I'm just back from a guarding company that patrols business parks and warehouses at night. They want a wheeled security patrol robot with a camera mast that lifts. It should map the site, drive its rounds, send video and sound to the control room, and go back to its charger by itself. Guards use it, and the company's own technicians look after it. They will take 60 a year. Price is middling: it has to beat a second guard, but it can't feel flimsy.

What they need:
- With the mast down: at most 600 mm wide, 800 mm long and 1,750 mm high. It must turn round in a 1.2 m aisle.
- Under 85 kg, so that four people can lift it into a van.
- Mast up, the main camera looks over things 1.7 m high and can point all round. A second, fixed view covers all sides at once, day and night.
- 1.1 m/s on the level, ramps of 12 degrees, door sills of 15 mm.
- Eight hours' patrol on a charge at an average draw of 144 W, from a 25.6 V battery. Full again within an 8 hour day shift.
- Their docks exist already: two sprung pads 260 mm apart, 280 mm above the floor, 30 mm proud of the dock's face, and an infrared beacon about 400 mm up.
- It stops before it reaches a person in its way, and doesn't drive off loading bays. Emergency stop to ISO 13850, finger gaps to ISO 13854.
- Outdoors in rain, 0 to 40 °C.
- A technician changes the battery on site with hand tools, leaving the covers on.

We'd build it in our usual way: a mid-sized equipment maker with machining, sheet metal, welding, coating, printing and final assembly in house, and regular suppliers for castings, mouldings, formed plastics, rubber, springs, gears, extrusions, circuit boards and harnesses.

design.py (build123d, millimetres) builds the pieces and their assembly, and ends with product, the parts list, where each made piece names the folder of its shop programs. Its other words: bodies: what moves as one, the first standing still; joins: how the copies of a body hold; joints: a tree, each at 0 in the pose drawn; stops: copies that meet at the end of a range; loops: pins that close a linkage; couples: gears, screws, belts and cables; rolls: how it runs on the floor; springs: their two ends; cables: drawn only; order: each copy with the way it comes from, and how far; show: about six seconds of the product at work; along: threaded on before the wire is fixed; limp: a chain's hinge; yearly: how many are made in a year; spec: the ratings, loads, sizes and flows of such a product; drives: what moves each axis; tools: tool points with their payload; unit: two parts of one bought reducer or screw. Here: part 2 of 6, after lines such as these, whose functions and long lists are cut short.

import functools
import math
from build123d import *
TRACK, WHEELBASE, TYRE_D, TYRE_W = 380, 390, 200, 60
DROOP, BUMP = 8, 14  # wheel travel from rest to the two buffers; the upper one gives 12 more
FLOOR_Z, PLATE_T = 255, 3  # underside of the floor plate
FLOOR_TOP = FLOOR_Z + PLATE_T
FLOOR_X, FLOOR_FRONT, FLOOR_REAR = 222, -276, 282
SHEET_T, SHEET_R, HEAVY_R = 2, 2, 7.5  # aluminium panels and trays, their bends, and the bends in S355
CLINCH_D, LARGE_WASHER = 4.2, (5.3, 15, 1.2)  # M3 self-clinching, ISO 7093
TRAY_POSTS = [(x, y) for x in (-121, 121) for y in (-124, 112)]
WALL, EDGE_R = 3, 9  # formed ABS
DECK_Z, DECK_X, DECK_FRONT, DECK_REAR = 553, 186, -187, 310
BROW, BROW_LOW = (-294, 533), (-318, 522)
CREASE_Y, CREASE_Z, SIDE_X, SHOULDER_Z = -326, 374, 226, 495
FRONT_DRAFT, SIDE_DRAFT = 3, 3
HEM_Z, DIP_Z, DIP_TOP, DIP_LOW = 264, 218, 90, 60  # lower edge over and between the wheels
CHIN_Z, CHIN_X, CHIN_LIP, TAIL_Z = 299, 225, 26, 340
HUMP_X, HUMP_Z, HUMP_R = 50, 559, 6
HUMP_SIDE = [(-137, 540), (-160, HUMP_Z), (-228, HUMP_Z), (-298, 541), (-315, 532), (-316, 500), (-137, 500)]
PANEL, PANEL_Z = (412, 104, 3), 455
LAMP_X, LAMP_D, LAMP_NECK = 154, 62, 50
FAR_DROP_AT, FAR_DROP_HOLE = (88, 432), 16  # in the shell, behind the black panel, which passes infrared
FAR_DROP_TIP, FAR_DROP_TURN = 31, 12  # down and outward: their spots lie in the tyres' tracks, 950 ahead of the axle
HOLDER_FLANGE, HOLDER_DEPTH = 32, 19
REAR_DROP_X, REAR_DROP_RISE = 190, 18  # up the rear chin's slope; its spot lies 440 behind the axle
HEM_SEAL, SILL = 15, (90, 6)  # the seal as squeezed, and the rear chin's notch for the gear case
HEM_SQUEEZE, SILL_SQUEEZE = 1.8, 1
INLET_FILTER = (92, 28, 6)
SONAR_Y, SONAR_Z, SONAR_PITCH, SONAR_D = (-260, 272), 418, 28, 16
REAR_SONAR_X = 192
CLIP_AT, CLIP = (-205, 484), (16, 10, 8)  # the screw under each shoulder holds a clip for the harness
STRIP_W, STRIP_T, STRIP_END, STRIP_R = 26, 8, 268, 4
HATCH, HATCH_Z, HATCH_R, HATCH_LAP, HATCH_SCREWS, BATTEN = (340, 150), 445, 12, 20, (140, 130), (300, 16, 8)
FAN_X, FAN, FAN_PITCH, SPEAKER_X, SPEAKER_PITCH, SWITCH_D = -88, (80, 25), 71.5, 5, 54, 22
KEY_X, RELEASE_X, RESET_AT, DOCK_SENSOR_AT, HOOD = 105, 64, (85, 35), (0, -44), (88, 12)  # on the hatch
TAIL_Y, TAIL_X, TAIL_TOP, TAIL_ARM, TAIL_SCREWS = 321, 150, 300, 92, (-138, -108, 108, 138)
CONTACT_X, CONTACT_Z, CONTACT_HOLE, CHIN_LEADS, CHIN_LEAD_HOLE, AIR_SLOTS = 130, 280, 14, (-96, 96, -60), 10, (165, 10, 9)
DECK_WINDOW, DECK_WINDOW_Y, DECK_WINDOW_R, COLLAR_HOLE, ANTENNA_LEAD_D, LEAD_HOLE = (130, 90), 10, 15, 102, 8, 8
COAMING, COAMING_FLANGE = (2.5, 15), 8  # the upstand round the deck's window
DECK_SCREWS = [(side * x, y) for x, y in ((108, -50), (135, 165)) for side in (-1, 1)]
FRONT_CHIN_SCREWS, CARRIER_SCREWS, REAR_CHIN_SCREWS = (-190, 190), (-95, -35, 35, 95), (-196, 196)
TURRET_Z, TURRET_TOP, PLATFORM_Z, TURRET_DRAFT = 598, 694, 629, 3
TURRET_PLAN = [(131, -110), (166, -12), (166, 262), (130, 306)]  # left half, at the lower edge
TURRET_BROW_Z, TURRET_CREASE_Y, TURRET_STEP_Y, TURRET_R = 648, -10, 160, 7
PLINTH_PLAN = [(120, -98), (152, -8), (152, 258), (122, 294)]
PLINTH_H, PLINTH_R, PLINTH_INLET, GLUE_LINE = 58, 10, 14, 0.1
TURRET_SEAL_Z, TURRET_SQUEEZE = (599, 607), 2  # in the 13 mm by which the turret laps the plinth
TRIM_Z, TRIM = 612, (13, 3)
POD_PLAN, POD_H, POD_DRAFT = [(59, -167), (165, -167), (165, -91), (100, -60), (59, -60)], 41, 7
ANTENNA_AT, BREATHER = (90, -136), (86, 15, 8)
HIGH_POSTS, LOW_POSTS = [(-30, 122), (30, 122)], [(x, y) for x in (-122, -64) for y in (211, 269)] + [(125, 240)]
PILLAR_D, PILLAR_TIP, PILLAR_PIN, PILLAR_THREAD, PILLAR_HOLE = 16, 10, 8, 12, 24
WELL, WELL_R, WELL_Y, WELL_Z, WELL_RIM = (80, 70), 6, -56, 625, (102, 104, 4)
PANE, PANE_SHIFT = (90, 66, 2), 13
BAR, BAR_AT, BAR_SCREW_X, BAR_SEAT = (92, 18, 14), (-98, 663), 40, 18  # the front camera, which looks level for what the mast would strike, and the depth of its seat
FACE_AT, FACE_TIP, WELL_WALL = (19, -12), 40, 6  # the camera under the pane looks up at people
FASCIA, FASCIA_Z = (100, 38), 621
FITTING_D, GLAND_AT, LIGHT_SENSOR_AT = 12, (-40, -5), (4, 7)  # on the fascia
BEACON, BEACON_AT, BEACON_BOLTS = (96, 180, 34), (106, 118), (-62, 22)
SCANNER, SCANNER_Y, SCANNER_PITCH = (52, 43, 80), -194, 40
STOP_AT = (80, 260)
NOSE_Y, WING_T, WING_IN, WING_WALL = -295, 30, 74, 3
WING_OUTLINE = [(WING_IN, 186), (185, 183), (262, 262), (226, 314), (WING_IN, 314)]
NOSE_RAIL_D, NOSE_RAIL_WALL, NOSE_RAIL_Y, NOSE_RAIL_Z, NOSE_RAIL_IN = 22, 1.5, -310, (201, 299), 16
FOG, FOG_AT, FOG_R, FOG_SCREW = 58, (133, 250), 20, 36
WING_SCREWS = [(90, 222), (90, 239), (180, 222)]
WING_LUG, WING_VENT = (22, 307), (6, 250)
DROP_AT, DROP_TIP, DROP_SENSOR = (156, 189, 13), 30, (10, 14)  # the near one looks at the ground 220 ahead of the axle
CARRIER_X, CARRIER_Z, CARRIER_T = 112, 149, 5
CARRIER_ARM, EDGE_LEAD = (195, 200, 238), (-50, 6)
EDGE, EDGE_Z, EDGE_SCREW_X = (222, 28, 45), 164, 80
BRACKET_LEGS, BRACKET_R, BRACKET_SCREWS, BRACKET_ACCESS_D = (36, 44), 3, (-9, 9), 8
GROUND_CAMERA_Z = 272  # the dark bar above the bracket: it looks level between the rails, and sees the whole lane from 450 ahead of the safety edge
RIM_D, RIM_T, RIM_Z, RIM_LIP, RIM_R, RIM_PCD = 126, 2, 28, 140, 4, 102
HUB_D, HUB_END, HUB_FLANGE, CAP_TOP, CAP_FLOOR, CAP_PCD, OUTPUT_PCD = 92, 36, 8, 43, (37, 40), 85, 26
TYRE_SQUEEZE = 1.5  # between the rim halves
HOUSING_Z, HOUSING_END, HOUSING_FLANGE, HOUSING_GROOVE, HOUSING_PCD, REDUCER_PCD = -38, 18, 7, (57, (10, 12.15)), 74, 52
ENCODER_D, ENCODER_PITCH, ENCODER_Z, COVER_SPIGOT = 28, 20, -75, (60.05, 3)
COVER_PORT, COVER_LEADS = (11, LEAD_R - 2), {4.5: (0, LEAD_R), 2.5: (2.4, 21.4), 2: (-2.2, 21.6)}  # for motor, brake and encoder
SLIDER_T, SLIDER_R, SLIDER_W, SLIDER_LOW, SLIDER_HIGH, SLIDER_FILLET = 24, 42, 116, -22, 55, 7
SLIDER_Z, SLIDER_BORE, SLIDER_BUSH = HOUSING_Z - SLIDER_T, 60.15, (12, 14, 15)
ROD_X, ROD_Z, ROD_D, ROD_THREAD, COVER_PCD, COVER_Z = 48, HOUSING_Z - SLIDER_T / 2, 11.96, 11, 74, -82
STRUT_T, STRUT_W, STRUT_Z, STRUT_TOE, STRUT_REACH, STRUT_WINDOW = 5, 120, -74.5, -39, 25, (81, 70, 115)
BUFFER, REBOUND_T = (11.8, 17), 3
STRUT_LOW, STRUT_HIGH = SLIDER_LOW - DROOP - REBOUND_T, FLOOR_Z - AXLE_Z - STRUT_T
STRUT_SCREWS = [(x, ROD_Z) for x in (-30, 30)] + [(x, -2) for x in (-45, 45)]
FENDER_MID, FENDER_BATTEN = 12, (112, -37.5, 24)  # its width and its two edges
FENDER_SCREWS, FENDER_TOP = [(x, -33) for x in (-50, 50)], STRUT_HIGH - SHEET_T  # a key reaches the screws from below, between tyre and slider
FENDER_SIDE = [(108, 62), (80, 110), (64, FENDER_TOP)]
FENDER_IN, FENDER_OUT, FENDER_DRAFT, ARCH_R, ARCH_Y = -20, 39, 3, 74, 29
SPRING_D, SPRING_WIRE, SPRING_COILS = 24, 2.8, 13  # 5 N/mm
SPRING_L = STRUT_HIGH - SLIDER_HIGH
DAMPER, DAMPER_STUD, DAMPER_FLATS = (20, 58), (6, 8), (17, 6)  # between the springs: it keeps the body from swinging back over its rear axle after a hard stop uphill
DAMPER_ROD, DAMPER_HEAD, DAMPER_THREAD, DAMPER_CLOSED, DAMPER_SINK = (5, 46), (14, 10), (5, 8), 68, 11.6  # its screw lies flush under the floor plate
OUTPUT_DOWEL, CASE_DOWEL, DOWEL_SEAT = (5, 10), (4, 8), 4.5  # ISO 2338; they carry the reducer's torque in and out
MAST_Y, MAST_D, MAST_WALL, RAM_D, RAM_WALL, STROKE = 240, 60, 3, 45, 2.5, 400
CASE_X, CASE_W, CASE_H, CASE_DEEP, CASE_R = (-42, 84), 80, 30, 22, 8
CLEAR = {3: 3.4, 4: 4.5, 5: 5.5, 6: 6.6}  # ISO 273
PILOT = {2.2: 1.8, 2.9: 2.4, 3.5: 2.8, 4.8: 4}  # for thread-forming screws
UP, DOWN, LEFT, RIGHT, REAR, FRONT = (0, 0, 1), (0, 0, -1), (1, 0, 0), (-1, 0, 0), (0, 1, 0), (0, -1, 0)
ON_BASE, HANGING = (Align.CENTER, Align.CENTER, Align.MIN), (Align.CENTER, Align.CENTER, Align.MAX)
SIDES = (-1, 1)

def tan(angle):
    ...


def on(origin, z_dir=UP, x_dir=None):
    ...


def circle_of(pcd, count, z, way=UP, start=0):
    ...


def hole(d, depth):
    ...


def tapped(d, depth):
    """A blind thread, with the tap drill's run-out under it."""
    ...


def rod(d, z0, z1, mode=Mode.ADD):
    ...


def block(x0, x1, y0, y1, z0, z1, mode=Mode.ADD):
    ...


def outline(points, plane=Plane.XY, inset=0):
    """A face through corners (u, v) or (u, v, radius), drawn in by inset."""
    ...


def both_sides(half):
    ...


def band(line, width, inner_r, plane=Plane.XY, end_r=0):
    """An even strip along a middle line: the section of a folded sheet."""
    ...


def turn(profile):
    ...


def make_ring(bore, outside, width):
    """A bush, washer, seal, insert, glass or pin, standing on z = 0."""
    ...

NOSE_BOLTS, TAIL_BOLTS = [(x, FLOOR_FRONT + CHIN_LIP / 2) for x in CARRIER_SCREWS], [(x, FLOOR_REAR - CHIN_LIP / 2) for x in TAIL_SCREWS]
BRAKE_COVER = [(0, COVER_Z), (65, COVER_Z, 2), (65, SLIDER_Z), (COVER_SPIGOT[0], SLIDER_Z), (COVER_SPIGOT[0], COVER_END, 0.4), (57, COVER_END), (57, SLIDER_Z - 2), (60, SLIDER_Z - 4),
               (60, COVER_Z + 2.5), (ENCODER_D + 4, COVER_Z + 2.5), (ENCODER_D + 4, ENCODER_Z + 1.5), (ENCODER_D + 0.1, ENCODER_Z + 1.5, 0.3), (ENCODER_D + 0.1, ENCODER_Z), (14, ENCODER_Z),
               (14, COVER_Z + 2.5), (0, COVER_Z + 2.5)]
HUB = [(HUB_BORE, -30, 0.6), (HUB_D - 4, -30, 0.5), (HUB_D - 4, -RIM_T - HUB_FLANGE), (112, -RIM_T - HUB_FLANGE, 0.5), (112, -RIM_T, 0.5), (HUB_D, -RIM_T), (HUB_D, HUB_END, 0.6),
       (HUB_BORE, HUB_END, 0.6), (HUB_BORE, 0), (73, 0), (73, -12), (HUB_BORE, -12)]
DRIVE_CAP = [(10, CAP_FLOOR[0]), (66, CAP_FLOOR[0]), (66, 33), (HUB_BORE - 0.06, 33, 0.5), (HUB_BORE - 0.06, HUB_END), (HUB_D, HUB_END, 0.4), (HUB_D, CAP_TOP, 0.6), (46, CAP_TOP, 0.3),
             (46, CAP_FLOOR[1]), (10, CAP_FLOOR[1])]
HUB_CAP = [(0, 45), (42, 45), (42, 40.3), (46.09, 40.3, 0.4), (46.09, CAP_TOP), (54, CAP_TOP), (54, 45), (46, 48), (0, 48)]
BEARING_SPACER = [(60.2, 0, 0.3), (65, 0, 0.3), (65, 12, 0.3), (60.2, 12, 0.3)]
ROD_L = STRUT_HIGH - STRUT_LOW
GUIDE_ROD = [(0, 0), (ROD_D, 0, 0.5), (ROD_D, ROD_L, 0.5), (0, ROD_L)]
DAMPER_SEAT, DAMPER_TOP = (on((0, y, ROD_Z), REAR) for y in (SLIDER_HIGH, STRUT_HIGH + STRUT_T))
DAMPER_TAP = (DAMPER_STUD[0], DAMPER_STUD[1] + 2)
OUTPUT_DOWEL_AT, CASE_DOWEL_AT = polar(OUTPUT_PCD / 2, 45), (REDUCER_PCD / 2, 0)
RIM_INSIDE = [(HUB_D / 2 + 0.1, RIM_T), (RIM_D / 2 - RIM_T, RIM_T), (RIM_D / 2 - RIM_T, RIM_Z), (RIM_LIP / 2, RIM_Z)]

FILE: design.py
def make_brake_cover():
    """Its spigot in the slider's bore and its seat for the encoder hold the chip within 0.25 of the magnet's axis"""
    with BuildPart() as cover:
        turn(BRAKE_COVER)
        with BuildSketch(Plane.XY.offset(SLIDER_Z)):
            SlotCenterToCenter(COVER_PCD, 9, rotation=90)
            Circle(30, mode=Mode.SUBTRACT)
            with GridLocations(0, COVER_PCD, 1, 2):
                Circle(CLEAR[3] / 2, mode=Mode.SUBTRACT)
        extrude(amount=-3)
        with GridLocations(ENCODER_PITCH, 0, 2, 1):
            rod(PILOT[2.2], COVER_Z + 1.2, ENCODER_Z, Mode.SUBTRACT)
        block(-5, 1, 0, ENCODER_D / 2 + 3, ENCODER_Z - 1, ENCODER_Z + 2, Mode.SUBTRACT)  # for the encoder's lead
        with Locations((0, COVER_PORT[1])):
            rod(COVER_PORT[0], COVER_Z, COVER_Z + 2.5, Mode.SUBTRACT)
    return cover.part


def make_cover_grommet():
    d, y = COVER_PORT
    with BuildPart() as grommet:
        turn([(0, -1.5), (d + 2, -1.5, 0.5), (d + 2, 0), (d + 0.8, 0), (d + 0.8, 2.5, 0.6), (0, 2.5)])
        with Locations((0, -y, 2.5)):
            for bore, spot in COVER_LEADS.items():
                with Locations(spot):
                    hole(bore, 4)
    return grommet.part


def make_hub():
    with BuildPart() as hub:
        turn(HUB)
        with Locations(*circle_of(RIM_PCD, 5, -RIM_T)):
            hole(5, HUB_FLANGE)
        with Locations(*circle_of(CAP_PCD, 6, HUB_END)):
            tapped(3, 8)
    return hub.part


def make_bearing_spacer():
    with BuildPart() as spacer:
        turn(BEARING_SPACER)
    return spacer.part


def make_drive_cap():
    with BuildPart() as cap:
        turn(DRIVE_CAP)
        with Locations(*circle_of(CAP_PCD, 6, CAP_TOP)):
            hole(CLEAR[3], CAP_TOP - HUB_END)
        with Locations(*circle_of(OUTPUT_PCD, 4, CAP_FLOOR[1])):
            hole(CLEAR[4], CAP_FLOOR[1] - CAP_FLOOR[0])
        with Locations((*OUTPUT_DOWEL_AT, CAP_FLOOR[1])):
            hole(OUTPUT_DOWEL[0] + 0.03, CAP_FLOOR[1] - CAP_FLOOR[0])
    return cap.part


def make_hub_cap():
    with BuildPart() as cap:
        turn(HUB_CAP)
    return cap.part


def make_rim_half():
    (r0, z0), (r1, _), (_, z1), (r2, _) = RIM_INSIDE
    half = RIM_T / 2
    with BuildPart() as rim:
        revolve(band([(r0, z0 - half), (r1 + half, z0 - half), (r1 + half, z1 - half), (r2, z1 - half)], RIM_T, RIM_R, Plane.XZ), Axis.Z)
        with Locations(*circle_of(RIM_PCD, 5, RIM_T)):
            hole(CLEAR[5], RIM_T)
    return rim.part


def make_tyre():
    r, w, bead, lip = TYRE_D / 2, TYRE_W / 2, RIM_D / 2 - TYRE_SQUEEZE, RIM_Z - RIM_T + TYRE_SQUEEZE
    half = [(bead, lip - RIM_R), (bead + RIM_R, lip), (RIM_LIP / 2 + 1, lip), (RIM_LIP / 2 + 4, w, 3), (r - 4, w, 14), (r, 8, 30)]
    with BuildPart() as tyre:
        revolve(outline(half + [(p[0], -p[1], *p[2:]) for p in half[::-1]], Plane.XZ), Axis.Z)
        for z in (-14, -5, 5, 14):  # tread
            revolve(outline([(r - 4.5, z - 1), (r + 1, z - 1.5), (r + 1, z + 1.5), (r - 4.5, z + 1)], Plane.XZ), Axis.Z, mode=Mode.SUBTRACT)
        with Locations((0, 0, -26), (0, 0, 26)), PolarLocations(r - 3, 20):
            Box(12, 3, 14, mode=Mode.SUBTRACT)
    return tyre.part


def slider_plan():
    with BuildSketch() as plan:
        with Locations((0, (SLIDER_LOW + SLIDER_HIGH) / 2)):
            RectangleRounded(SLIDER_W, SLIDER_HIGH - SLIDER_LOW, 3)
        Circle(SLIDER_R)
        fillet([v for v in plan.vertices() if abs(math.hypot(v.X, v.Y) - SLIDER_R) < 0.01 and abs(v.Y) > 1 and abs(v.X) > 1], SLIDER_FILLET)
    return plan.face()


def make_slider():
    with BuildPart() as slider:
        extrude(Pos(0, 0, SLIDER_Z) * slider_plan(), SLIDER_T, dir=UP)
        rod(SLIDER_BORE, SLIDER_Z, HOUSING_Z, Mode.SUBTRACT)
        with Locations(*circle_of(HOUSING_PCD, 4, SLIDER_Z, DOWN, 45)):
            hole(CLEAR[4], SLIDER_T)
        with Locations(*circle_of(COVER_PCD, 2, SLIDER_Z, DOWN, 90)):
            tapped(3, 7)
        with Locations(*[on((side * ROD_X, SLIDER_HIGH, ROD_Z), REAR) for side in SIDES]):
            hole(SLIDER_BUSH[1], SLIDER_HIGH - SLIDER_LOW)
        with Locations(DAMPER_SEAT):
            tapped(*DAMPER_TAP)
    return slider.part


def make_guide_rod():
    with BuildPart() as guide:
        turn(GUIDE_ROD)
        with Locations(on((0, 0, 0), DOWN), on((0, 0, ROD_L))):
            tapped(5, ROD_THREAD)
    return guide.part


def make_spring():
    return make_ring(SPRING_D - 2 * SPRING_WIRE, SPRING_D, SPRING_L)


BUFFER_L = SPRING_L - BUMP


def make_bump_buffer():
    """A polyurethane tube on the rod, inside the spring: 30 N/mm"""
    return make_ring(*BUFFER, BUFFER_L)


def make_rebound_buffer():
    return make_ring(*BUFFER, REBOUND_T)


def make_damper():
    """Its stud is screwed into the slider"""
    (d, length), (stud, reach), (flats, height) = DAMPER, DAMPER_STUD, DAMPER_FLATS
    with BuildPart() as damper:
        turn([(0, -reach), (stud, -reach, 0.7), (stud, 0), (d, 0), (d, length, 1), (0, length)])
        rod(DAMPER_ROD[0] + 0.2, DAMPER_CLOSED - DAMPER_HEAD[1] - DAMPER_ROD[1], length, Mode.SUBTRACT)
        for side in SIDES:
            block(side * flats / 2, side * d, -d, d, 0, height, Mode.SUBTRACT)
    return damper.part


def make_damper_rod():
    """The thread in its head sits in rubber, so that the guide rods alone guide the slider"""
    (d, length), (flats, height), (bore, depth) = DAMPER_ROD, DAMPER_HEAD, DAMPER_THREAD
    neck = SPRING_L - height
    with BuildPart() as plunger:
        with BuildSketch(Plane.XY.offset(neck)):
            RegularPolygon(flats / 2, 6, major_radius=False)
        extrude(amount=height)
        rod(d, neck - length, neck)
        rod(bore, SPRING_L - depth, SPRING_L, Mode.SUBTRACT)
    return plunger.part


def make_strut():
    web, low, high = STRUT_Z + STRUT_T / 2, STRUT_LOW - STRUT_T / 2, STRUT_HIGH + STRUT_T / 2
    wide, narrow, top = STRUT_WINDOW
    with BuildPart() as strut:
        extrude(band([(low, STRUT_TOE), (low, web), (high, web), (high, STRUT_REACH)], STRUT_T, HEAVY_R, Plane.YZ), STRUT_W / 2, both=True)
        extrude(outline(both_sides([(wide / 2, low - STRUT_T), (wide / 2, BUMP), (narrow / 2, top, 15)]), Plane.XY.offset(STRUT_Z)), STRUT_TOE - STRUT_Z, dir=UP, mode=Mode.SUBTRACT)
        for d, spots in ((CLEAR[5], [(-ROD_X, ROD_Z), (ROD_X, ROD_Z)]), (5, STRUT_SCREWS), (4, FENDER_SCREWS)):
            with Locations(*[on((x, STRUT_HIGH + STRUT_T, z), REAR) for x, z in spots]):
                hole(d, STRUT_T)
        with Locations(*[on((side * ROD_X, STRUT_LOW, ROD_Z), REAR) for side in SIDES]):
            hole(CLEAR[5], STRUT_T)
        with Locations(DAMPER_TOP):
            hole(CLEAR[5], STRUT_T)
            Cone(CLEAR[5] / 2, DAMPER_SINK / 2, (DAMPER_SINK - CLEAR[5]) / 2, align=HANGING, mode=Mode.SUBTRACT)
    return strut.part


def fender_form(inset):
    (tip_x, tip_y), knee, top = FENDER_SIDE
    skirt = (tip_x + (tip_x - knee[0]) * 0.7, tip_y + (tip_y - knee[1]) * 0.7)  # trimmed off
    with BuildPart() as form:
        loft([outline(both_sides([skirt, knee, top]), Plane.XY.offset(z), inset + (z - FENDER_MID) * tan(FENDER_DRAFT)) for z in (FENDER_IN - 20, FENDER_OUT - inset)])
        corners = lambda y: [e for e in form.edges() if e.bounding_box().size.Z > 50 and abs(e.center().Y - y) < 12]
        fillet(corners(knee[1]), 30 + inset)
        fillet(corners(top[1]) + corners(skirt[1]), 14 - inset)
        fillet(form.faces().sort_by(Axis.Z)[-1].edges(), EDGE_R - inset)
    return form.part


def make_fender():
    with BuildPart() as fender:
        add(fender_form(0))
        add(fender_form(WALL), mode=Mode.SUBTRACT)
        split(bisect_by=Plane((0, FENDER_SIDE[0][1], 0), z_dir=REAR))
        split(bisect_by=Plane.XY.offset(FENDER_IN))
        with Locations((0, ARCH_Y)):
            rod(2 * ARCH_R, 0, FENDER_OUT, Mode.SUBTRACT)
    return fender.part


def make_fender_batten():
    """Bonded on the fender's top; it reaches in past the tyre, where its screws are turned from below"""
    width, inner, outer = FENDER_BATTEN
    with BuildPart() as batten:
        with BuildSketch():
            with Locations((0, (inner + outer) / 2)):
                RectangleRounded(width, outer - inner, 3)
            for d, spots in ((CLEAR[4], FENDER_SCREWS), (CLEAR[6], STRUT_SCREWS[2:])):  # the second pair lies under the tips of the strut's screws
                with Locations(*spots):
                    Circle(d / 2, mode=Mode.SUBTRACT)
        extrude(amount=SHEET_T)
    return batten.part


# ================================================================ shell
def side_x(z):
    return SIDE_X - (z - CREASE_Z) * tan(SIDE_DRAFT)


def front_y(z):
    return CREASE_Y + (z - CREASE_Z) * tan(FRONT_DRAFT)


def rear_y(z):
    return DECK_REAR + (DECK_Z - z) * tan(SIDE_DRAFT)


def front_face(x, z):
    return on((x, front_y(z), z), (0, -1, tan(FRONT_DRAFT)))


def rear_face(x, z):
    return on((x, rear_y(z), z), (0, 1, tan(SIDE_DRAFT)), RIGHT)


def side_face(side, y, z):
    return on((side * side_x(z), y, z), (side, 0, tan(SIDE_DRAFT)), (0, side, 0))


CHIN_REAR, HEM_FRONT, HEM_REAR = FLOOR_REAR + SHEET_T, FLOOR_FRONT + 1, FLOOR_REAR - 1
SHELL_HEM = [(CREASE_Y + 4, CREASE_Z), (HEM_FRONT, CHIN_Z), (HEM_FRONT, HEM_Z), (-DIP_TOP, HEM_Z), (-DIP_LOW, DIP_Z),
             (DIP_LOW, DIP_Z), (DIP_TOP, HEM_Z), (HEM_REAR, HEM_Z), (HEM_REAR, CHIN_Z), (rear_y(TAIL_Z) - 4, TAIL_Z)]  # trimmed lower edge, front to rear
HATCH_SPOTS = [(i * HATCH_SCREWS[0], j * HATCH_SCREWS[1] / 2) for j in SIDES for i in (-1, 0, 1)]
ANTENNA_HOLES = [(x, y) for x, y in TRAY_POSTS if y < 0]
SONARS = [side_face(side, y, SONAR_Z) for side in SIDES for y in SONAR_Y] + [rear_face(side * REAR_SONAR_X, SONAR_Z) for side in SIDES]
CLIPS = [side_face(side, *CLIP_AT) for side in SIDES]
CHIN_TOPS = {-1: (CREASE_Y + 2.5, CREASE_Z - 1.5), 1: (rear_y(TAIL_Z) - 2, TAIL_Z - 1.5)}
TAIL_SLOPE = (Vector(0, *CHIN_TOPS[1]) - Vector(0, CHIN_REAR - SHEET_T / 2, CHIN_Z)).normalized()
REAR_DROPS = [on((side * REAR_DROP_X, CHIN_REAR - SHEET_T / 2, CHIN_Z), (0, TAIL_SLOPE.Z, -TAIL_SLOPE.Y), RIGHT) * Pos(0, REAR_DROP_RISE, SHEET_T / 2) for side in SIDES]
FAR_DROPS = [front_face(side * FAR_DROP_AT[0], FAR_DROP_AT[1]) * Rot(0, 0, side * FAR_DROP_TURN) for side in SIDES]
FAR_DROP_SEAT = Rot(FAR_DROP_TIP, 0, 0) * Pos(0, 0, -HOLDER_DEPTH)  # in its holder
GROUND_CAMERA = on((0, FLOOR_FRONT - SHEET_T, GROUND_CAMERA_Z), FRONT)


@functools.cache
def shell_form(inset):
    """The shell as a solid; with the wall as inset, the forming tool."""
    low = DIP_Z - 40
    side = [(front_y(low), low), (front_y(BROW_LOW[1]), BROW_LOW[1]), BROW, (DECK_FRONT, DECK_Z), (DECK_REAR, DECK_Z), (rear_y(low), low)]
    across = both_sides([(side_x(low), low), (side_x(SHOULDER_Z), SHOULDER_Z), (DECK_X - (side_x(SHOULDER_Z) - DECK_X), 2 * DECK_Z - SHOULDER_Z)])
    with BuildPart() as hump:
        extrude(outline(HUMP_SIDE, Plane.YZ, inset), 100, both=True)
        extrude(outline(both_sides([(HUMP_X + 25, 490), (HUMP_X - 8, 570)]), Plane.XZ, inset), 400, both=True, mode=Mode.INTERSECT)
        fillet([e for e in hump.edges() if e.center().Z > 510], HUMP_R - inset)
    with BuildPart() as form:
        extrude(outline(side, Plane.YZ, inset), 300, both=True)
        extrude(outline(across, Plane.XZ, inset), 400, both=True, mode=Mode.INTERSECT)
        fillet([e for e in form.edges() if e.center().Z > DIP_Z], EDGE_R - inset)
        add(hump.part)
    return form.part


def make_shell():
    with BuildPart() as shell:
        add(shell_form(0))
        add(shell_form(WALL), mode=Mode.SUBTRACT)
        extrude(outline([(-400, 100), (-400, CREASE_Z), *SHELL_HEM, (400, TAIL_Z), (400, 100)], Plane.YZ), 300, both=True, mode=Mode.SUBTRACT)
        with BuildSketch(Plane.XY.offset(DECK_Z)):  # under the turret
            with Locations((0, DECK_WINDOW_Y)):
                RectangleRounded(*DECK_WINDOW, DECK_WINDOW_R)
            with Locations((0, MAST_Y)):
                Circle(COLLAR_HOLE / 2)
            with Locations(*HIGH_POSTS, *LOW_POSTS):
                Circle(PILLAR_HOLE / 2)
            with Locations(*DECK_SCREWS):
                Circle(CLEAR[6] / 2)
            with Locations(*ANTENNA_HOLES):
                Circle(ANTENNA_LEAD_D / 2)
        extrude(amount=-WALL, mode=Mode.SUBTRACT)
        with Locations(*[(side * SCANNER_PITCH / 2, SCANNER_Y, HUMP_Z) for side in SIDES]):
            hole(CLEAR[4], WALL)
        with Locations(*[front_face(side * LAMP_X, PANEL_Z) for side in SIDES]):
            hole(LAMP_NECK + 1, WALL)
        with Locations(*FAR_DROPS):
            hole(FAR_DROP_HOLE, WALL)
        with Locations(*SONARS), GridLocations(0, SONAR_PITCH, 1, 2):
            hole(SONAR_D + 0.5, WALL)
        with Locations(*CLIPS):
            hole(CLEAR[4], WALL)
        with BuildSketch(Plane(rear_face(0, HATCH_Z))):  # service opening
            RectangleRounded(HATCH[0] - 2 * HATCH_LAP, HATCH[1] - 2 * HATCH_LAP, HATCH_R)
            with Locations(*HATCH_SPOTS):
                Circle(CLEAR[4] / 2)
        extrude(amount=-WALL, mode=Mode.SUBTRACT)
    return shell.part


def make_hem_seal():
    """Stuck round the inside of the shell's lower edge, it is pressed onto the floor plate and the chins; its hollow is left out"""
    front, rear, floor = FLOOR_FRONT - SHEET_T / 2, FLOOR_REAR + SHEET_T / 2, FLOOR_TOP - SHEET_T / 2
    beyond = lambda y, top: (y + (top[0] - y) * (DECK_Z - CHIN_Z) / (top[1] - CHIN_Z), DECK_Z)
    chins = [(rear, CHIN_Z), beyond(rear, CHIN_TOPS[1]), beyond(front, CHIN_TOPS[-1]), (front, CHIN_Z)]
    lips = [[(wall, floor + SHEET_T), (edge, floor + SHEET_T), (edge, floor)] for wall, edge in ((front, FLOOR_FRONT + CHIN_LIP + 1), (rear, FLOOR_REAR - CHIN_LIP - 1))]
    with BuildPart() as seal:
        extrude(outline(chins + lips[0] + lips[1][::-1], Plane.YZ, SHEET_T / 2 - HEM_SQUEEZE), 300, both=True)
        extrude(outline(chins + [(front, floor), (rear, floor)], Plane.YZ, SHEET_T / 2 + HEM_SEAL), 300, both=True, mode=Mode.SUBTRACT)
        split(bisect_by=Plane.XY.offset(SHOULDER_Z), keep=Keep.BOTTOM)
        add(shell_form(WALL), mode=Mode.INTERSECT)
        loft([outline(both_sides([(side_x(z), front_y(z)), (side_x(z), rear_y(z))]), Plane.XY.offset(z), WALL + HEM_SEAL) for z in (DIP_Z, SHOULDER_Z)], mode=Mode.SUBTRACT)
    return seal.part


def make_sill_seal():
    """Fills the rear chin's notch, behind the gear case"""
    with BuildPart() as seal:
        block(-SILL[0], SILL[0], MAST_Y + CASE_W / 2, CHIN_REAR, FLOOR_TOP, FLOOR_TOP + SILL[1] + SILL_SQUEEZE)
    return seal.part


def make_inlet_filter():
    with BuildPart() as mat:
        with BuildSketch():
            RectangleRounded(*INLET_FILTER[:2], 3)
        extrude(amount=INLET_FILTER[2])
    return mat.part


def make_deck_coaming():
    """Keeps what may creep in along the deck from the window over the boards"""
    with BuildPart() as coaming:
        for grow, height, mode in ((COAMING_FLANGE, COAMING[0], Mode.ADD), (*COAMING, Mode.ADD), (0, COAMING[1], Mode.SUBTRACT)):
            with BuildSketch():
                RectangleRounded(DECK_WINDOW[0] + 2 * grow, DECK_WINDOW[1] + 2 * grow, DECK_WINDOW_R + grow)
            extrude(amount=height, mode=mode)
        fillet(coaming.faces().sort_by(Axis.Z)[-1].edges(), 1)
    return coaming.part


def make_sensor_holder():
    """Bonded inside the shell, behind the front panel: it aims a far drop sensor"""
    d, length = DROP_SENSOR
    with BuildPart() as holder:
        rod(HOLDER_FLANGE, -WALL, 0)
        with Locations(FAR_DROP_SEAT):
            rod(d + 2 * WALL, 0, 2 * length)
            rod(d + 0.3, 0, length, Mode.SUBTRACT)
            rod(d - 2, length, 2 * length, Mode.SUBTRACT)
        split(bisect_by=Plane.XY, keep=Keep.BOTTOM)
    return holder.part


def chin(end, lip_y, top, screws):
    """The panel that slopes in under the front or the rear; end is -1 or 1."""
    wall, lip = lip_y + end * SHEET_T / 2, FLOOR_TOP + SHEET_T / 2
    with BuildPart() as panel:
        extrude(band([(lip_y - end * CHIN_LIP, lip), (wall, lip), (wall, CHIN_Z), top], SHEET_T, SHEET_R, Plane.YZ), CHIN_X, both=True)
        fillet([e for e in panel.edges() if abs(e.length - SHEET_T) < 0.01 and e.center().Z > CHIN_Z + 10], 6)
        with Locations(*[(x, lip_y - end * CHIN_LIP / 2, FLOOR_TOP + SHEET_T) for x in screws]):
            hole(CLEAR[5], SHEET_T)
    return panel.part


def make_front_chin():
    """With the holes for the ground camera's nuts and lead"""
    with BuildPart() as panel:
        add(chin(-1, FLOOR_FRONT, CHIN_TOPS[-1], FRONT_CHIN_SCREWS + CARRIER_SCREWS + BRACKET_SCREWS))
        with Locations(GROUND_CAMERA):
            hole(LEAD_HOLE, SHEET_T)
            with GridLocations(2 * BAR_SCREW_X, 0, 2, 1):
                hole(CLINCH_D, SHEET_T)
    return panel.part


def make_rear_chin():
    """With the air inlet and the holes for the rear drop sensors and the tail's leads"""
    with BuildPart() as panel:
        add(chin(1, FLOOR_REAR, CHIN_TOPS[1], REAR_CHIN_SCREWS + TAIL_SCREWS))
        block(-SILL[0], SILL[0], FLOOR_REAR - CHIN_LIP, CHIN_REAR, FLOOR_TOP, FLOOR_TOP + SILL[1], Mode.SUBTRACT)  # clears the gear case
        with Locations(*REAR_DROPS):
            hole(FITTING_D + 0.3, SHEET_T)
        with BuildSketch(Plane(on((0, CHIN_REAR, CONTACT_Z), REAR))):
            with Locations(*[(x, 0) for x in CHIN_LEADS]):
                Circle(CHIN_LEAD_HOLE / 2)
            with GridLocations(2 * AIR_SLOTS[0], 0, 2, 1), GridLocations(AIR_SLOTS[1], 0, AIR_SLOTS[2], 1):
                SlotOverall(18, 4, rotation=90)
        extrude(amount=-SHEET_T, mode=Mode.SUBTRACT)
    return panel.part


TAIL_FACE = on((0, TAIL_Y, CONTACT_Z), REAR)
CONTACTS = [TAIL_FACE * Pos(side * CONTACT_X, 0) for side in SIDES]


def make_tail_carrier():
    """Holds the rear safety edge and the charging contacts clear of hatch and key; with the nose carrier, it is where the robot is lifted"""
    face, low = TAIL_Y - CARRIER_T / 2, FLOOR_Z - CARRIER_T / 2
    with BuildPart() as carrier:
        extrude(band([(FLOOR_REAR - CHIN_LIP + 2, low), (face, low), (face, TAIL_TOP)], CARRIER_T, HEAVY_R, Plane.YZ), TAIL_X, both=True)
        block(-TAIL_ARM, TAIL_ARM, 0, CHIN_REAR, 0, FLOOR_Z, Mode.SUBTRACT)
        fillet([e for e in carrier.edges().filter_by(Axis.Y) if e.center().Z > TAIL_TOP - 1], 6)
        with Locations(*[(x, y, FLOOR_Z) for x, y in TAIL_BOLTS]):
            hole(5, CARRIER_T)
        for d, xs in ((CLEAR[4], (-EDGE_SCREW_X, EDGE_SCREW_X)), (CONTACT_HOLE, (-CONTACT_X, CONTACT_X)), (EDGE_LEAD[1], CHIN_LEADS[2:])):
            with Locations(*[TAIL_FACE * Pos(x, 0) for x in xs]):
                hole(d, CARRIER_T)
    return carrier.part


# The dock has two sprung pads, 260 apart and 280 above the floor, that stand 30 proud of its face, and an infrared beacon at the height of the hatch.
# A contact's neck passes through bush, carrier and nylon washer, so that its screw clamps the lug on brass
BUSH_FLANGE, NYLON_WASHER, LUG_T, SPRING_WASHER = 3, (10.5, 20, 2), 0.8, (5.1, 9.2, 1.2)  # DIN 127
CONTACT_NECK = BUSH_FLANGE + CARRIER_T + NYLON_WASHER[2]
CONTACT, CONTACT_THREAD = [(0, -CONTACT_NECK), (10, -CONTACT_NECK, 0.3), (10, 0), (26, 0, 0.4), (26, 28, 2), (0, 28)], 12
CONTACT_BUSH = [(10.2, 0.3 - CARRIER_T), (CONTACT_HOLE - 0.2, 0.3 - CARRIER_T, 0.3), (CONTACT_HOLE - 0.2, 0), (30, 0, 0.3), (30, BUSH_FLANGE, 0.5), (10.2, BUSH_FLANGE)]


def make_charging_contact():
    with BuildPart() as contact:
        turn(CONTACT)
        with Locations(on((0, 0, -CONTACT_NECK), DOWN)):
            tapped(5, CONTACT_THREAD)
    return contact.part


def make_contact_bush():
    with BuildPart() as bush:
        turn(CONTACT_BUSH)
    return bush.part


def make_lug():
    with BuildPart() as lug:
        with BuildSketch():
            Circle(4.75)
            with Locations((6, 0)):
                Rectangle(12, 4)
            Circle(LARGE_WASHER[0] / 2, mode=Mode.SUBTRACT)
        extrude(amount=LUG_T)
        with Locations(on((0, 0, 2.5), LEFT)):
            rod(5, 9, 18)
    return lug.part


def make_front_panel():
    with BuildPart() as panel:
        with BuildSketch():
            SlotOverall(*PANEL[:2])
            with GridLocations(2 * LAMP_X, 0, 2, 1):
                Circle((LAMP_NECK + 1) / 2, mode=Mode.SUBTRACT)
        extrude(amount=PANEL[2])
    return panel.part


def make_headlamp():
    with BuildPart() as lamp:
        turn([(0, -30), (LAMP_NECK, -30, 2), (LAMP_NECK, 0), (LAMP_D, 0), (LAMP_D, 4, 1.5), (LAMP_D - 8, 4), (LAMP_D - 8, 2), (0, 2)])
        with Locations((0, 0, 2)), Locations((0, 0), *PolarLocations(17, 6).locations):
            Cone(3, 7.5, 6, align=HANGING, mode=Mode.SUBTRACT)  # a reflector for each LED
    return lamp.part


def make_sonar():
    with BuildPart() as sonar:
        block(-12, 12, -26, 26, -WALL - 14, -WALL)
        with GridLocations(0, SONAR_PITCH, 1, 2):
            rod(SONAR_D, -WALL, 1.5)
            rod(SONAR_D - 4, 0.5, 1.5, Mode.SUBTRACT)
    return sonar.part


def make_harness_clip():
    with BuildPart() as clip:
        Box(*CLIP, align=ON_BASE)
        block(4, 6, -CLIP[1], CLIP[1], 2, 6.5, Mode.SUBTRACT)  # for the tie
        rod(PILOT[3.5], 0, CLIP[2], Mode.SUBTRACT)
    return clip.part


STRIP_LINE = [(-STRIP_END, 0), (6 - DIP_TOP, 0), (6 - DIP_LOW, DIP_Z - HEM_Z), (DIP_LOW - 6, DIP_Z - HEM_Z), (DIP_TOP - 6, 0), (STRIP_END, 0)]


def strip_plan():
    return band(STRIP_LINE, STRIP_W, 8, end_r=10)


def make_rub_strip():
    with BuildPart() as strip:
        extrude(strip_plan(), STRIP_T, dir=UP)
        fillet(strip.faces().sort_by(Axis.Z)[-1].edges(), STRIP_R)
    return strip.part


def make_hatch():
    """Carries the fan, the loudspeaker, the key switch, the reset button, the brakes' release button and the dock sensor"""
    with BuildPart() as hatch:
        with BuildSketch():
            RectangleRounded(*HATCH, HATCH_R)
            with Locations(*HATCH_SPOTS):
                Circle(2, mode=Mode.SUBTRACT)
            with Locations((KEY_X, 0), (RELEASE_X, 0), RESET_AT):
                Circle((SWITCH_D + 0.3) / 2, mode=Mode.SUBTRACT)
            with Locations(DOCK_SENSOR_AT):
                Circle((FITTING_D + 0.3) / 2, mode=Mode.SUBTRACT)
            for x, pitch, d, slots in ((FAN_X, FAN_PITCH, 5.2, (44, 60, 70, 74, 74, 70, 60, 44)), (SPEAKER_X, SPEAKER_PITCH, 3.8, (34, 50, 56, 50, 34))):
                with Locations((x, 0)):
                    with GridLocations(pitch, pitch, 2, 2):
                        Circle(d / 2, mode=Mode.SUBTRACT)
                    for k, length in enumerate(slots):
                        with Locations((0, 8 * (k - (len(slots) - 1) / 2))):
                            SlotOverall(length, 4, mode=Mode.SUBTRACT)
        extrude(amount=SHEET_T)
    return hatch.part


def make_batten():
    """Bonded inside the shell for the hatch's screws"""
    with BuildPart() as batten:
        with BuildSketch():
            RectangleRounded(*BATTEN[:2], 3)
            with GridLocations(HATCH_SCREWS[0], 0, 3, 1):
                Circle(PILOT[3.5] / 2, mode=Mode.SUBTRACT)
        extrude(amount=BATTEN[2])
    return batten.part


def make_fan():
    with BuildPart() as fan:
        with BuildSketch():
            RectangleRounded(FAN[0], FAN[0], 4)
            Circle(FAN[0] / 2 - 2, mode=Mode.SUBTRACT)
            with GridLocations(FAN_PITCH, FAN_PITCH, 2, 2):
                Circle(PILOT[4.8] / 2, mode=Mode.SUBTRACT)
        extrude(amount=FAN[1])
        rod(32, 0, FAN[1] - 2)
        block(-39, 39, -2, 2, 0, 3)
        for k in range(7):
            with Locations(Rot(0, 0, k * 360 / 7) * Pos(25, 0, 13) * Rot(40, 0, 0)):
                Box(22, 17, 1.2)
    return fan.part


def make_fan_hood():
    """Its louvres hang outward and shed the rain; the mat is left out"""
    side, depth = HOOD
    with BuildPart() as hood:
        with BuildSketch():
            RectangleRounded(side, side, 5)
            with GridLocations(FAN_PITCH, FAN_PITCH, 2, 2):
                Circle(5.2 / 2, mode=Mode.SUBTRACT)
        extrude(amount=2)
        block(-29, 29, -36, 36, 2, depth)
        block(-27, 27, -34, 34, 0, depth, Mode.SUBTRACT)
        for y in range(-24, 35, 8):
            extrude(outline([(y, 2), (y + 2, 2), (y - 8, depth), (y - 10, depth)], Plane.YZ), 27, both=True)
    return hood.part

def make_speaker():
    with BuildPart() as speaker:
        with BuildSketch():
            RectangleRounded(66, 66, 6)
            with GridLocations(SPEAKER_PITCH, SPEAKER_PITCH, 2, 2):
                Circle(PILOT[3.5] / 2, mode=Mode.SUBTRACT)
        extrude(amount=7)
        turn([(0, 7), (62, 7), (36, 19), (40, 19), (40, 30), (0, 30)])
        Cone(29, 10, 12, align=ON_BASE, mode=Mode.SUBTRACT)
    return speaker.part


def make_switch_body():
    with BuildPart() as body:
        turn([(0, -40), (SWITCH_D - 1, -40), (SWITCH_D - 1, -14), (SWITCH_D, -14), (SWITCH_D, 0), (29.5, 0), (29.5, 11, 1), (0, 11)])
    return body.part


def make_stop_head():
    with BuildPart() as head:
        turn([(0, 11), (18, 11), (18, 20), (40, 22), (40, 34, 3), (0, 36)])
    return head.part


def make_button_cap():
    with BuildPart() as cap:
        turn([(0, 11), (22, 11), (22, 13, 0.8), (0, 13)])
    return cap.part


def make_switch_key():
    with BuildPart() as key:
        block(-9, 9, -1, 1, 11, 30)
    return key.part


# ================================================================ turret
TURRET_SLOPE = math.degrees(math.atan2(TURRET_TOP - TURRET_BROW_Z, TURRET_CREASE_Y - TURRET_PLAN[0][1]))
WINDOW = on((0, WELL_Y, TURRET_TOP - (TURRET_CREASE_Y - WELL_Y) * tan(TURRET_SLOPE)), (0, -tan(TURRET_SLOPE), 1))
FASCIA_FACE = on((0, TURRET_PLAN[0][1] + (FASCIA_Z - TURRET_Z) * tan(TURRET_DRAFT), FASCIA_Z), (0, -1, tan(TURRET_DRAFT)))
BEACON_SCREWS = [(BEACON_AT[0], BEACON_AT[1] + y) for y in BEACON_BOLTS]
BEACON_LEAD = (BEACON_AT[0] - 60, BEACON_AT[1] + 24)
HEAD_LEAD_Y, HEAD_LEAD_Z, HEAD_LEADS = MAST_Y, 580, (-2.6, 2.6)
BAR_FACE = on((0, BAR_AT[0] - WELL_Y, BAR_AT[1] - WINDOW.position.Z), FRONT)  # from the window's middle
FACE_SEAT, WELL_LEAD_Y = on((0, *FACE_AT), (0, -1, tan(FACE_TIP))), -18


def turret_form(inset):
    low = TURRET_Z - 30
    side = [(-200, low - 10), (-200, TURRET_TOP - (TURRET_CREASE_Y + 200) * tan(TURRET_SLOPE)), (TURRET_CREASE_Y, TURRET_TOP), (TURRET_STEP_Y, TURRET_TOP),
            (TURRET_STEP_Y + 6, PLATFORM_Z), (350, PLATFORM_Z), (350, low - 10)]
    spread = (TURRET_Z - low) * tan(TURRET_DRAFT) - inset
    with BuildPart() as form:
        loft([outline(both_sides(TURRET_PLAN), Plane.XY.offset(low + h), h * tan(TURRET_DRAFT) - spread) for h in (0, 150)])
        extrude(outline(side, Plane.YZ, inset), 200, both=True, mode=Mode.INTERSECT)
        step = form.edges().filter_by(Axis.X).sort_by_distance((0, TURRET_STEP_Y + 6, PLATFORM_Z))[0]
        fillet(step, 2 * TURRET_R + inset)
        fillet([e for e in form.edges() if e.center().Z > low + 1 and not (abs(e.center().X) < 1 and TURRET_STEP_Y < e.center().Y < TURRET_STEP_Y + 30 and e.center().Z < PLATFORM_Z + 30)],
               TURRET_R - inset)
    return form.part


def make_turret():
    with BuildPart() as turret:
        add(turret_form(0))
        add(turret_form(WALL), mode=Mode.SUBTRACT)
        split(bisect_by=Plane.XY.offset(TURRET_Z))
        with BuildSketch(Plane.XY.offset(TURRET_TOP)):
            with Locations((0, WELL_Y)):
                RectangleRounded(WELL[0] + 2, WELL[1] + 2, WELL_R + 1)
            for d, spots in ((MAST_D + 2, [(0, MAST_Y)]), (SWITCH_D + 0.5, [STOP_AT]), (PILLAR_TIP + 1, HIGH_POSTS + LOW_POSTS), (CLEAR[5], BEACON_SCREWS), (LEAD_HOLE, [BEACON_LEAD])):
                with Locations(*spots):
                    Circle(d / 2)
        extrude(amount=PLATFORM_Z - WALL - TURRET_TOP, mode=Mode.SUBTRACT)
        with Locations(FASCIA_FACE), Locations(GLAND_AT, LIGHT_SENSOR_AT):
            hole(FITTING_D + 1, WALL + 0.1)
    return turret.part


def make_turret_trim():
    """A bumper strip round the turret, from one end of the fascia to the other."""
    width, thick = TRIM
    with BuildPart() as trim:
        for grow, mode in ((thick, Mode.ADD), (0, Mode.SUBTRACT)):
            plan = both_sides([(x, y, TURRET_R + grow) for x, y in TURRET_PLAN])
            loft([outline(plan, Plane.XY.offset(z), (z - TURRET_Z) * tan(TURRET_DRAFT) - grow) for z in (TRIM_Z - width / 2, TRIM_Z + width / 2)], mode=mode)
        block(-FASCIA[0] / 2 - 1, FASCIA[0] / 2 + 1, -200, 0, TURRET_Z, TURRET_TOP, Mode.SUBTRACT)
    return trim.part


def drafted(plan, height, draft, radius, inset):
    """A rounded boss over a plan, carried on below z = 0 for trimming."""
    with BuildPart() as boss:
        loft([outline(plan, Plane.XY.offset(z), inset + z * tan(draft)) for z in (-20, height - inset)])
        fillet([e for e in boss.edges() if e.center().Z > -19], radius - inset)
    return boss.part


def plinth_form(inset):
    with BuildPart() as form:
        add(drafted(POD_PLAN, POD_H, POD_DRAFT, TURRET_R, inset))
        mirror(about=Plane.YZ)
        add(drafted(both_sides(PLINTH_PLAN), PLINTH_H + PLINTH_R + 1, TURRET_DRAFT, PLINTH_R, inset))
    return form.part


PLINTH_PORT = on((-PLINTH_PLAN[1][0] + (HEAD_LEAD_Z - DECK_Z) * tan(TURRET_DRAFT), HEAD_LEAD_Y, HEAD_LEAD_Z - DECK_Z), (-1, 0, tan(TURRET_DRAFT)))
VENT_PORT = on((BREATHER[0], POD_PLAN[0][1] + BREATHER[1] * tan(POD_DRAFT), BREATHER[1]), (0, -1, tan(POD_DRAFT)))
PLINTH_HOLES = [(PLINTH_PORT, PLINTH_INLET), (VENT_PORT, BREATHER[2])]


def make_plinth():
    """The turret's neck, open at the top, with a pod for a satellite antenna at each front corner."""
    with BuildPart() as plinth:
        add(plinth_form(0))
        add(plinth_form(WALL), mode=Mode.SUBTRACT)
        block(-200, 200, -200, 320, GLUE_LINE, PLINTH_H, Mode.INTERSECT)
        for place, d in PLINTH_HOLES:
            with Locations(place):
                hole(d, 3 * WALL)
    return plinth.part


def make_turret_seal():
    """Stuck round the plinth, it closes the gap to the turret's skirt; its hollow is left out"""
    with BuildPart() as seal:
        for plan, foot, inset, r, mode in ((TURRET_PLAN, TURRET_Z, WALL - TURRET_SQUEEZE, TURRET_R - WALL + TURRET_SQUEEZE, Mode.ADD), (PLINTH_PLAN, DECK_Z, 0, PLINTH_R, Mode.SUBTRACT)):
            loft([outline(both_sides([(x, y, r) for x, y in plan]), Plane.XY.offset(z), inset + (z - foot) * tan(TURRET_DRAFT)) for z in TURRET_SEAL_Z], mode=mode)
    return seal.part


def make_vent_plug():
    d = BREATHER[2]
    with BuildPart() as plug:
        turn([(4, -WALL - 2), (d + 0.4, -WALL - 2, 0.8), (d + 0.4, 0), (d + 3, 0), (d + 3, 2, 0.8), (0, 2), (0, 1), (4, 1)])
    return plug.part


def make_antenna():
    with BuildPart() as antenna:
        with BuildSketch():
            RectangleRounded(38, 38, 5)
        extrude(amount=14, taper=8)
    return antenna.part


def make_window_well():
    """The black recess in the turret's slope: the front camera is screwed to its brow, the face camera to its slanted back."""
    floor = WELL_Z - WINDOW.position.Z
    slope = Plane(Rot(TURRET_SLOPE, 0, 0))
    with BuildPart() as room:
        block(2.5 - WELL[0] / 2, WELL[0] / 2 - 2.5, WELL_WALL - WELL[1] / 2, WELL[1] / 2 - WELL_WALL, floor + 2.5, 40)
        split(bisect_by=Plane(FACE_SEAT))
        split(bisect_by=slope, keep=Keep.BOTTOM)
        with BuildSketch(slope), Locations((0, PANE_SHIFT - 5)):
            Rectangle(WELL[0] - 5, PANE[1] - 20)
        extrude(amount=WELL_RIM[2])
    with BuildPart() as brow:
        with Locations(BAR_FACE):
            block(-BAR[0] / 2, BAR[0] / 2, -BAR[1], BAR[1] / 2, -BAR_SEAT, 0)
        split(bisect_by=slope)
    with BuildPart() as well:
        with BuildSketch(Plane.XY.offset(floor)):
            RectangleRounded(*WELL, WELL_R)
        extrude(amount=80)
        split(bisect_by=slope, keep=Keep.BOTTOM)
        split(bisect_by=Plane(FACE_SEAT).offset(-WELL_WALL))
        with BuildSketch(slope):
            RectangleRounded(*WELL_RIM[:2], 4)
        extrude(amount=WELL_RIM[2])
        add(room.part, mode=Mode.SUBTRACT)
        add(brow.part)
        with BuildSketch(slope.offset(WELL_RIM[2] - PANE[2])), Locations((0, PANE_SHIFT)):
            RectangleRounded(PANE[0] + 0.6, PANE[1] + 0.6, 3)
        extrude(amount=BAR[1], mode=Mode.SUBTRACT)
        with Locations(BAR_FACE):
            block(-WELL_RIM[0], WELL_RIM[0], -BAR[1], BAR[1], 0, BAR[2], Mode.SUBTRACT)
            block(-4, 4, -4, 4, -BAR_SEAT + 3, 0, Mode.SUBTRACT)  # the lead's way down
            block(-4, 4, -BAR[1], 0, -BAR_SEAT + 3, -9, Mode.SUBTRACT)
            with GridLocations(2 * BAR_SCREW_X, 0, 2, 1):
                hole(PILOT[2.9], 10)
        with Locations(FACE_SEAT):
            hole(22.4, WELL_WALL)
            with Locations(*CAMERA_SCREWS):
                hole(PILOT[2.2], WELL_WALL)
        with Locations((0, WELL_LEAD_Y, floor + 2.5)):
            hole(LEAD_HOLE, 2.5)
    return well.part


def make_bar_camera():
    with BuildPart() as camera:
        with BuildSketch():
            RectangleRounded(*BAR[:2], 3)
        extrude(amount=BAR[2])
        with Locations((0, 0, BAR[2])):
            with GridLocations(25, 0, 3, 1):
                hole(9, 1)  # two lenses, and the projector between them
            with GridLocations(2 * BAR_SCREW_X, 0, 2, 1):
                hole(3.2, BAR[2])
                hole(6.2, BAR[2] - 5)
    return camera.part


def make_pane():
    with BuildPart() as pane:
        with BuildSketch():
            RectangleRounded(*PANE[:2], 3)
        extrude(amount=PANE[2])
    return pane.part


def make_fascia():
    with BuildPart() as fascia:
        with BuildSketch():
            RectangleRounded(*FASCIA, 3)
            with Locations(GLAND_AT, LIGHT_SENSOR_AT):
                Circle((FITTING_D + 0.2) / 2, mode=Mode.SUBTRACT)
        extrude(amount=WALL)
    return fascia.part


@functools.cache
def make_panel_fitting(bore):
    """An M12 cable gland, or with no bore a sensor."""
    with BuildPart() as fitting:
        turn([(bore, -11), (FITTING_D, -11), (FITTING_D, 0), (16, 0), (16, 4), (13, 4), (13, 10, 2), (bore, 10)])
    return fitting.part


def make_beacon_base():
    with BuildPart() as base:
        with BuildSketch():
            RectangleRounded(*BEACON[:2], 10)
        extrude(amount=9)
        with Locations(*[(0, y) for y in BEACON_BOLTS]):
            rod(5, 0, 8, Mode.SUBTRACT)
    return base.part


def make_beacon_body():
    with BuildPart() as body:
        with BuildSketch(Plane.XY.offset(9)):
            RectangleRounded(BEACON[0] - 2, BEACON[1] - 2, 10)
        extrude(amount=15, taper=10)
        with Locations((0, 0, 17)):
            for x, spacing, count in ((BEACON[0] / 2 - 2, 20, 8), (0, BEACON[1] - 4, 2)):
                with GridLocations(2 * x or 20, spacing, 2 if x else 3, count):
                    Box(*((5, 12) if x else (12, 5)), 7, mode=Mode.SUBTRACT)
    return body.part


def make_beacon_lens():
    with BuildPart() as lens:
        with BuildSketch():
            RectangleRounded(BEACON[0] - 8, BEACON[1] / 2 - 5, 8)
        extrude(amount=BEACON[2] - 24)
        fillet(lens.faces().sort_by(Axis.Z)[-1].edges(), 5)
    return lens.part


@functools.cache
def make_scanner_base(height):
    with BuildPart() as base:
        with BuildSketch():
            RectangleRounded(SCANNER[0], SCANNER[0], 4)
        extrude(amount=height)
        block(-17, 17, -SCANNER[0] / 2, 1.5 - SCANNER[0] / 2, 0.3 * height, 0.75 * height, Mode.SUBTRACT)  # status window
        with GridLocations(SCANNER_PITCH, 0, 2, 1):
            rod(4, 0, 9, Mode.SUBTRACT)
    return base.part


def make_scanner_display():
    with BuildPart() as display:
        block(-17, 17, 0.3 - SCANNER[0] / 2, 1.5 - SCANNER[0] / 2, 0.3 * SCANNER[1], 0.75 * SCANNER[1])
    return display.part


@functools.cache
def make_scanner_head(height):
    with BuildPart() as head:
        turn([(0, 0), (48, 0), (48, 5), (45, 6), (43, height, 2), (0, height)])
    return head.part


# ================================================================ nose
def wing_form(inset):
    radii = (0, 50, 45, 45, 0)
    with BuildPart() as form:
        extrude(outline([(x, z, r and r - inset) for (x, z), r in zip(WING_OUTLINE, radii)], Plane.XY, inset), WING_T - inset, dir=UP)
        fillet([e for e in form.faces().sort_by(Axis.Z)[-1].edges() if e.center().X > WING_IN + 10], 9 - inset)
    return form.part


DROP_FACE = on(DROP_AT, (0, -1, tan(DROP_TIP)))


def make_left_wing():
    """y is up, z forward from the carrier."""
    with BuildPart() as socket:  # for the drop sensor
        with Locations(DROP_FACE):
            rod(DROP_SENSOR[0] + 4, -DROP_SENSOR[1] + 3, DROP_SENSOR[1])
        add(wing_form(1), mode=Mode.INTERSECT)
    with BuildPart() as rib:  # bears on the carrier's arm
        add(wing_form(1))
        block(WING_SCREWS[2][0] - WING_WALL / 2, WING_SCREWS[2][0] + WING_WALL / 2, 0, CREASE_Z, 0, WING_T, Mode.INTERSECT)
    with BuildPart() as wing:
        add(wing_form(0))
        add(wing_form(WING_WALL), mode=Mode.SUBTRACT)
        add([rib.part, socket.part])
        with Locations(DROP_FACE):
            rod(DROP_SENSOR[0] + 0.3, -DROP_SENSOR[1], DROP_SENSOR[1], Mode.SUBTRACT)
        with Locations(on((WING_IN, WING_LUG[1], NOSE_Y - NOSE_RAIL_Y), RIGHT)):
            rod(WING_LUG[0], -WING_WALL, 4)  # the upper collar stands proud
        with Locations(on((WING_IN, WING_VENT[1], NOSE_Y - NOSE_RAIL_Y), RIGHT)):
            hole(WING_VENT[0], WING_WALL)
        with Locations(*[on((WING_IN, z, NOSE_Y - NOSE_RAIL_Y), RIGHT) for z in NOSE_RAIL_Z]):
            rod(NOSE_RAIL_D + 5, -NOSE_RAIL_IN - 3, 4)  # socket and collar for a rail
            rod(NOSE_RAIL_D + 0.3, -NOSE_RAIL_IN, 4, Mode.SUBTRACT)
        with Locations(*WING_SCREWS):
            rod(11, 0, WING_T - 1)
            rod(5, 0, 10, Mode.SUBTRACT)  # heat-set insert
        with BuildSketch(Plane.XY.offset(WING_T)), Locations(FOG_AT):
            RectangleRounded(FOG + 0.6, FOG + 0.6, FOG_R)
        extrude(amount=-WING_WALL, mode=Mode.SUBTRACT)
        with Locations(FOG_AT), GridLocations(0, 2 * FOG_SCREW, 1, 2):
            rod(8, 14, WING_T - 1)
            rod(PILOT[2.9], 14, 24, Mode.SUBTRACT)
    return wing.part


def make_right_wing():
    with BuildPart() as wing:
        add(make_left_wing())
        mirror(about=Plane.YZ, mode=Mode.REPLACE)
    return wing.part


def make_nose_lamp():
    with BuildPart() as lamp:
        with BuildSketch(Plane.XY.offset(8)):
            RectangleRounded(FOG, FOG, FOG_R)
        extrude(amount=WING_T - 9)
        with BuildSketch(Plane.XY.offset(12)):
            SlotCenterToCenter(2 * FOG_SCREW, 9, rotation=90)
            with GridLocations(0, 2 * FOG_SCREW, 1, 2):
                Circle(1.6, mode=Mode.SUBTRACT)
        extrude(amount=2)
        with Locations((0, 0, WING_T - 1)), GridLocations(25, 25, 2, 2):
            Cone(4, 12, 12, align=HANGING, mode=Mode.SUBTRACT)
    return lamp.part


NOSE_RAIL_L = 2 * (WING_IN + NOSE_RAIL_IN)


def make_nose_rail():
    return make_ring(NOSE_RAIL_D - 2 * NOSE_RAIL_WALL, NOSE_RAIL_D, NOSE_RAIL_L)
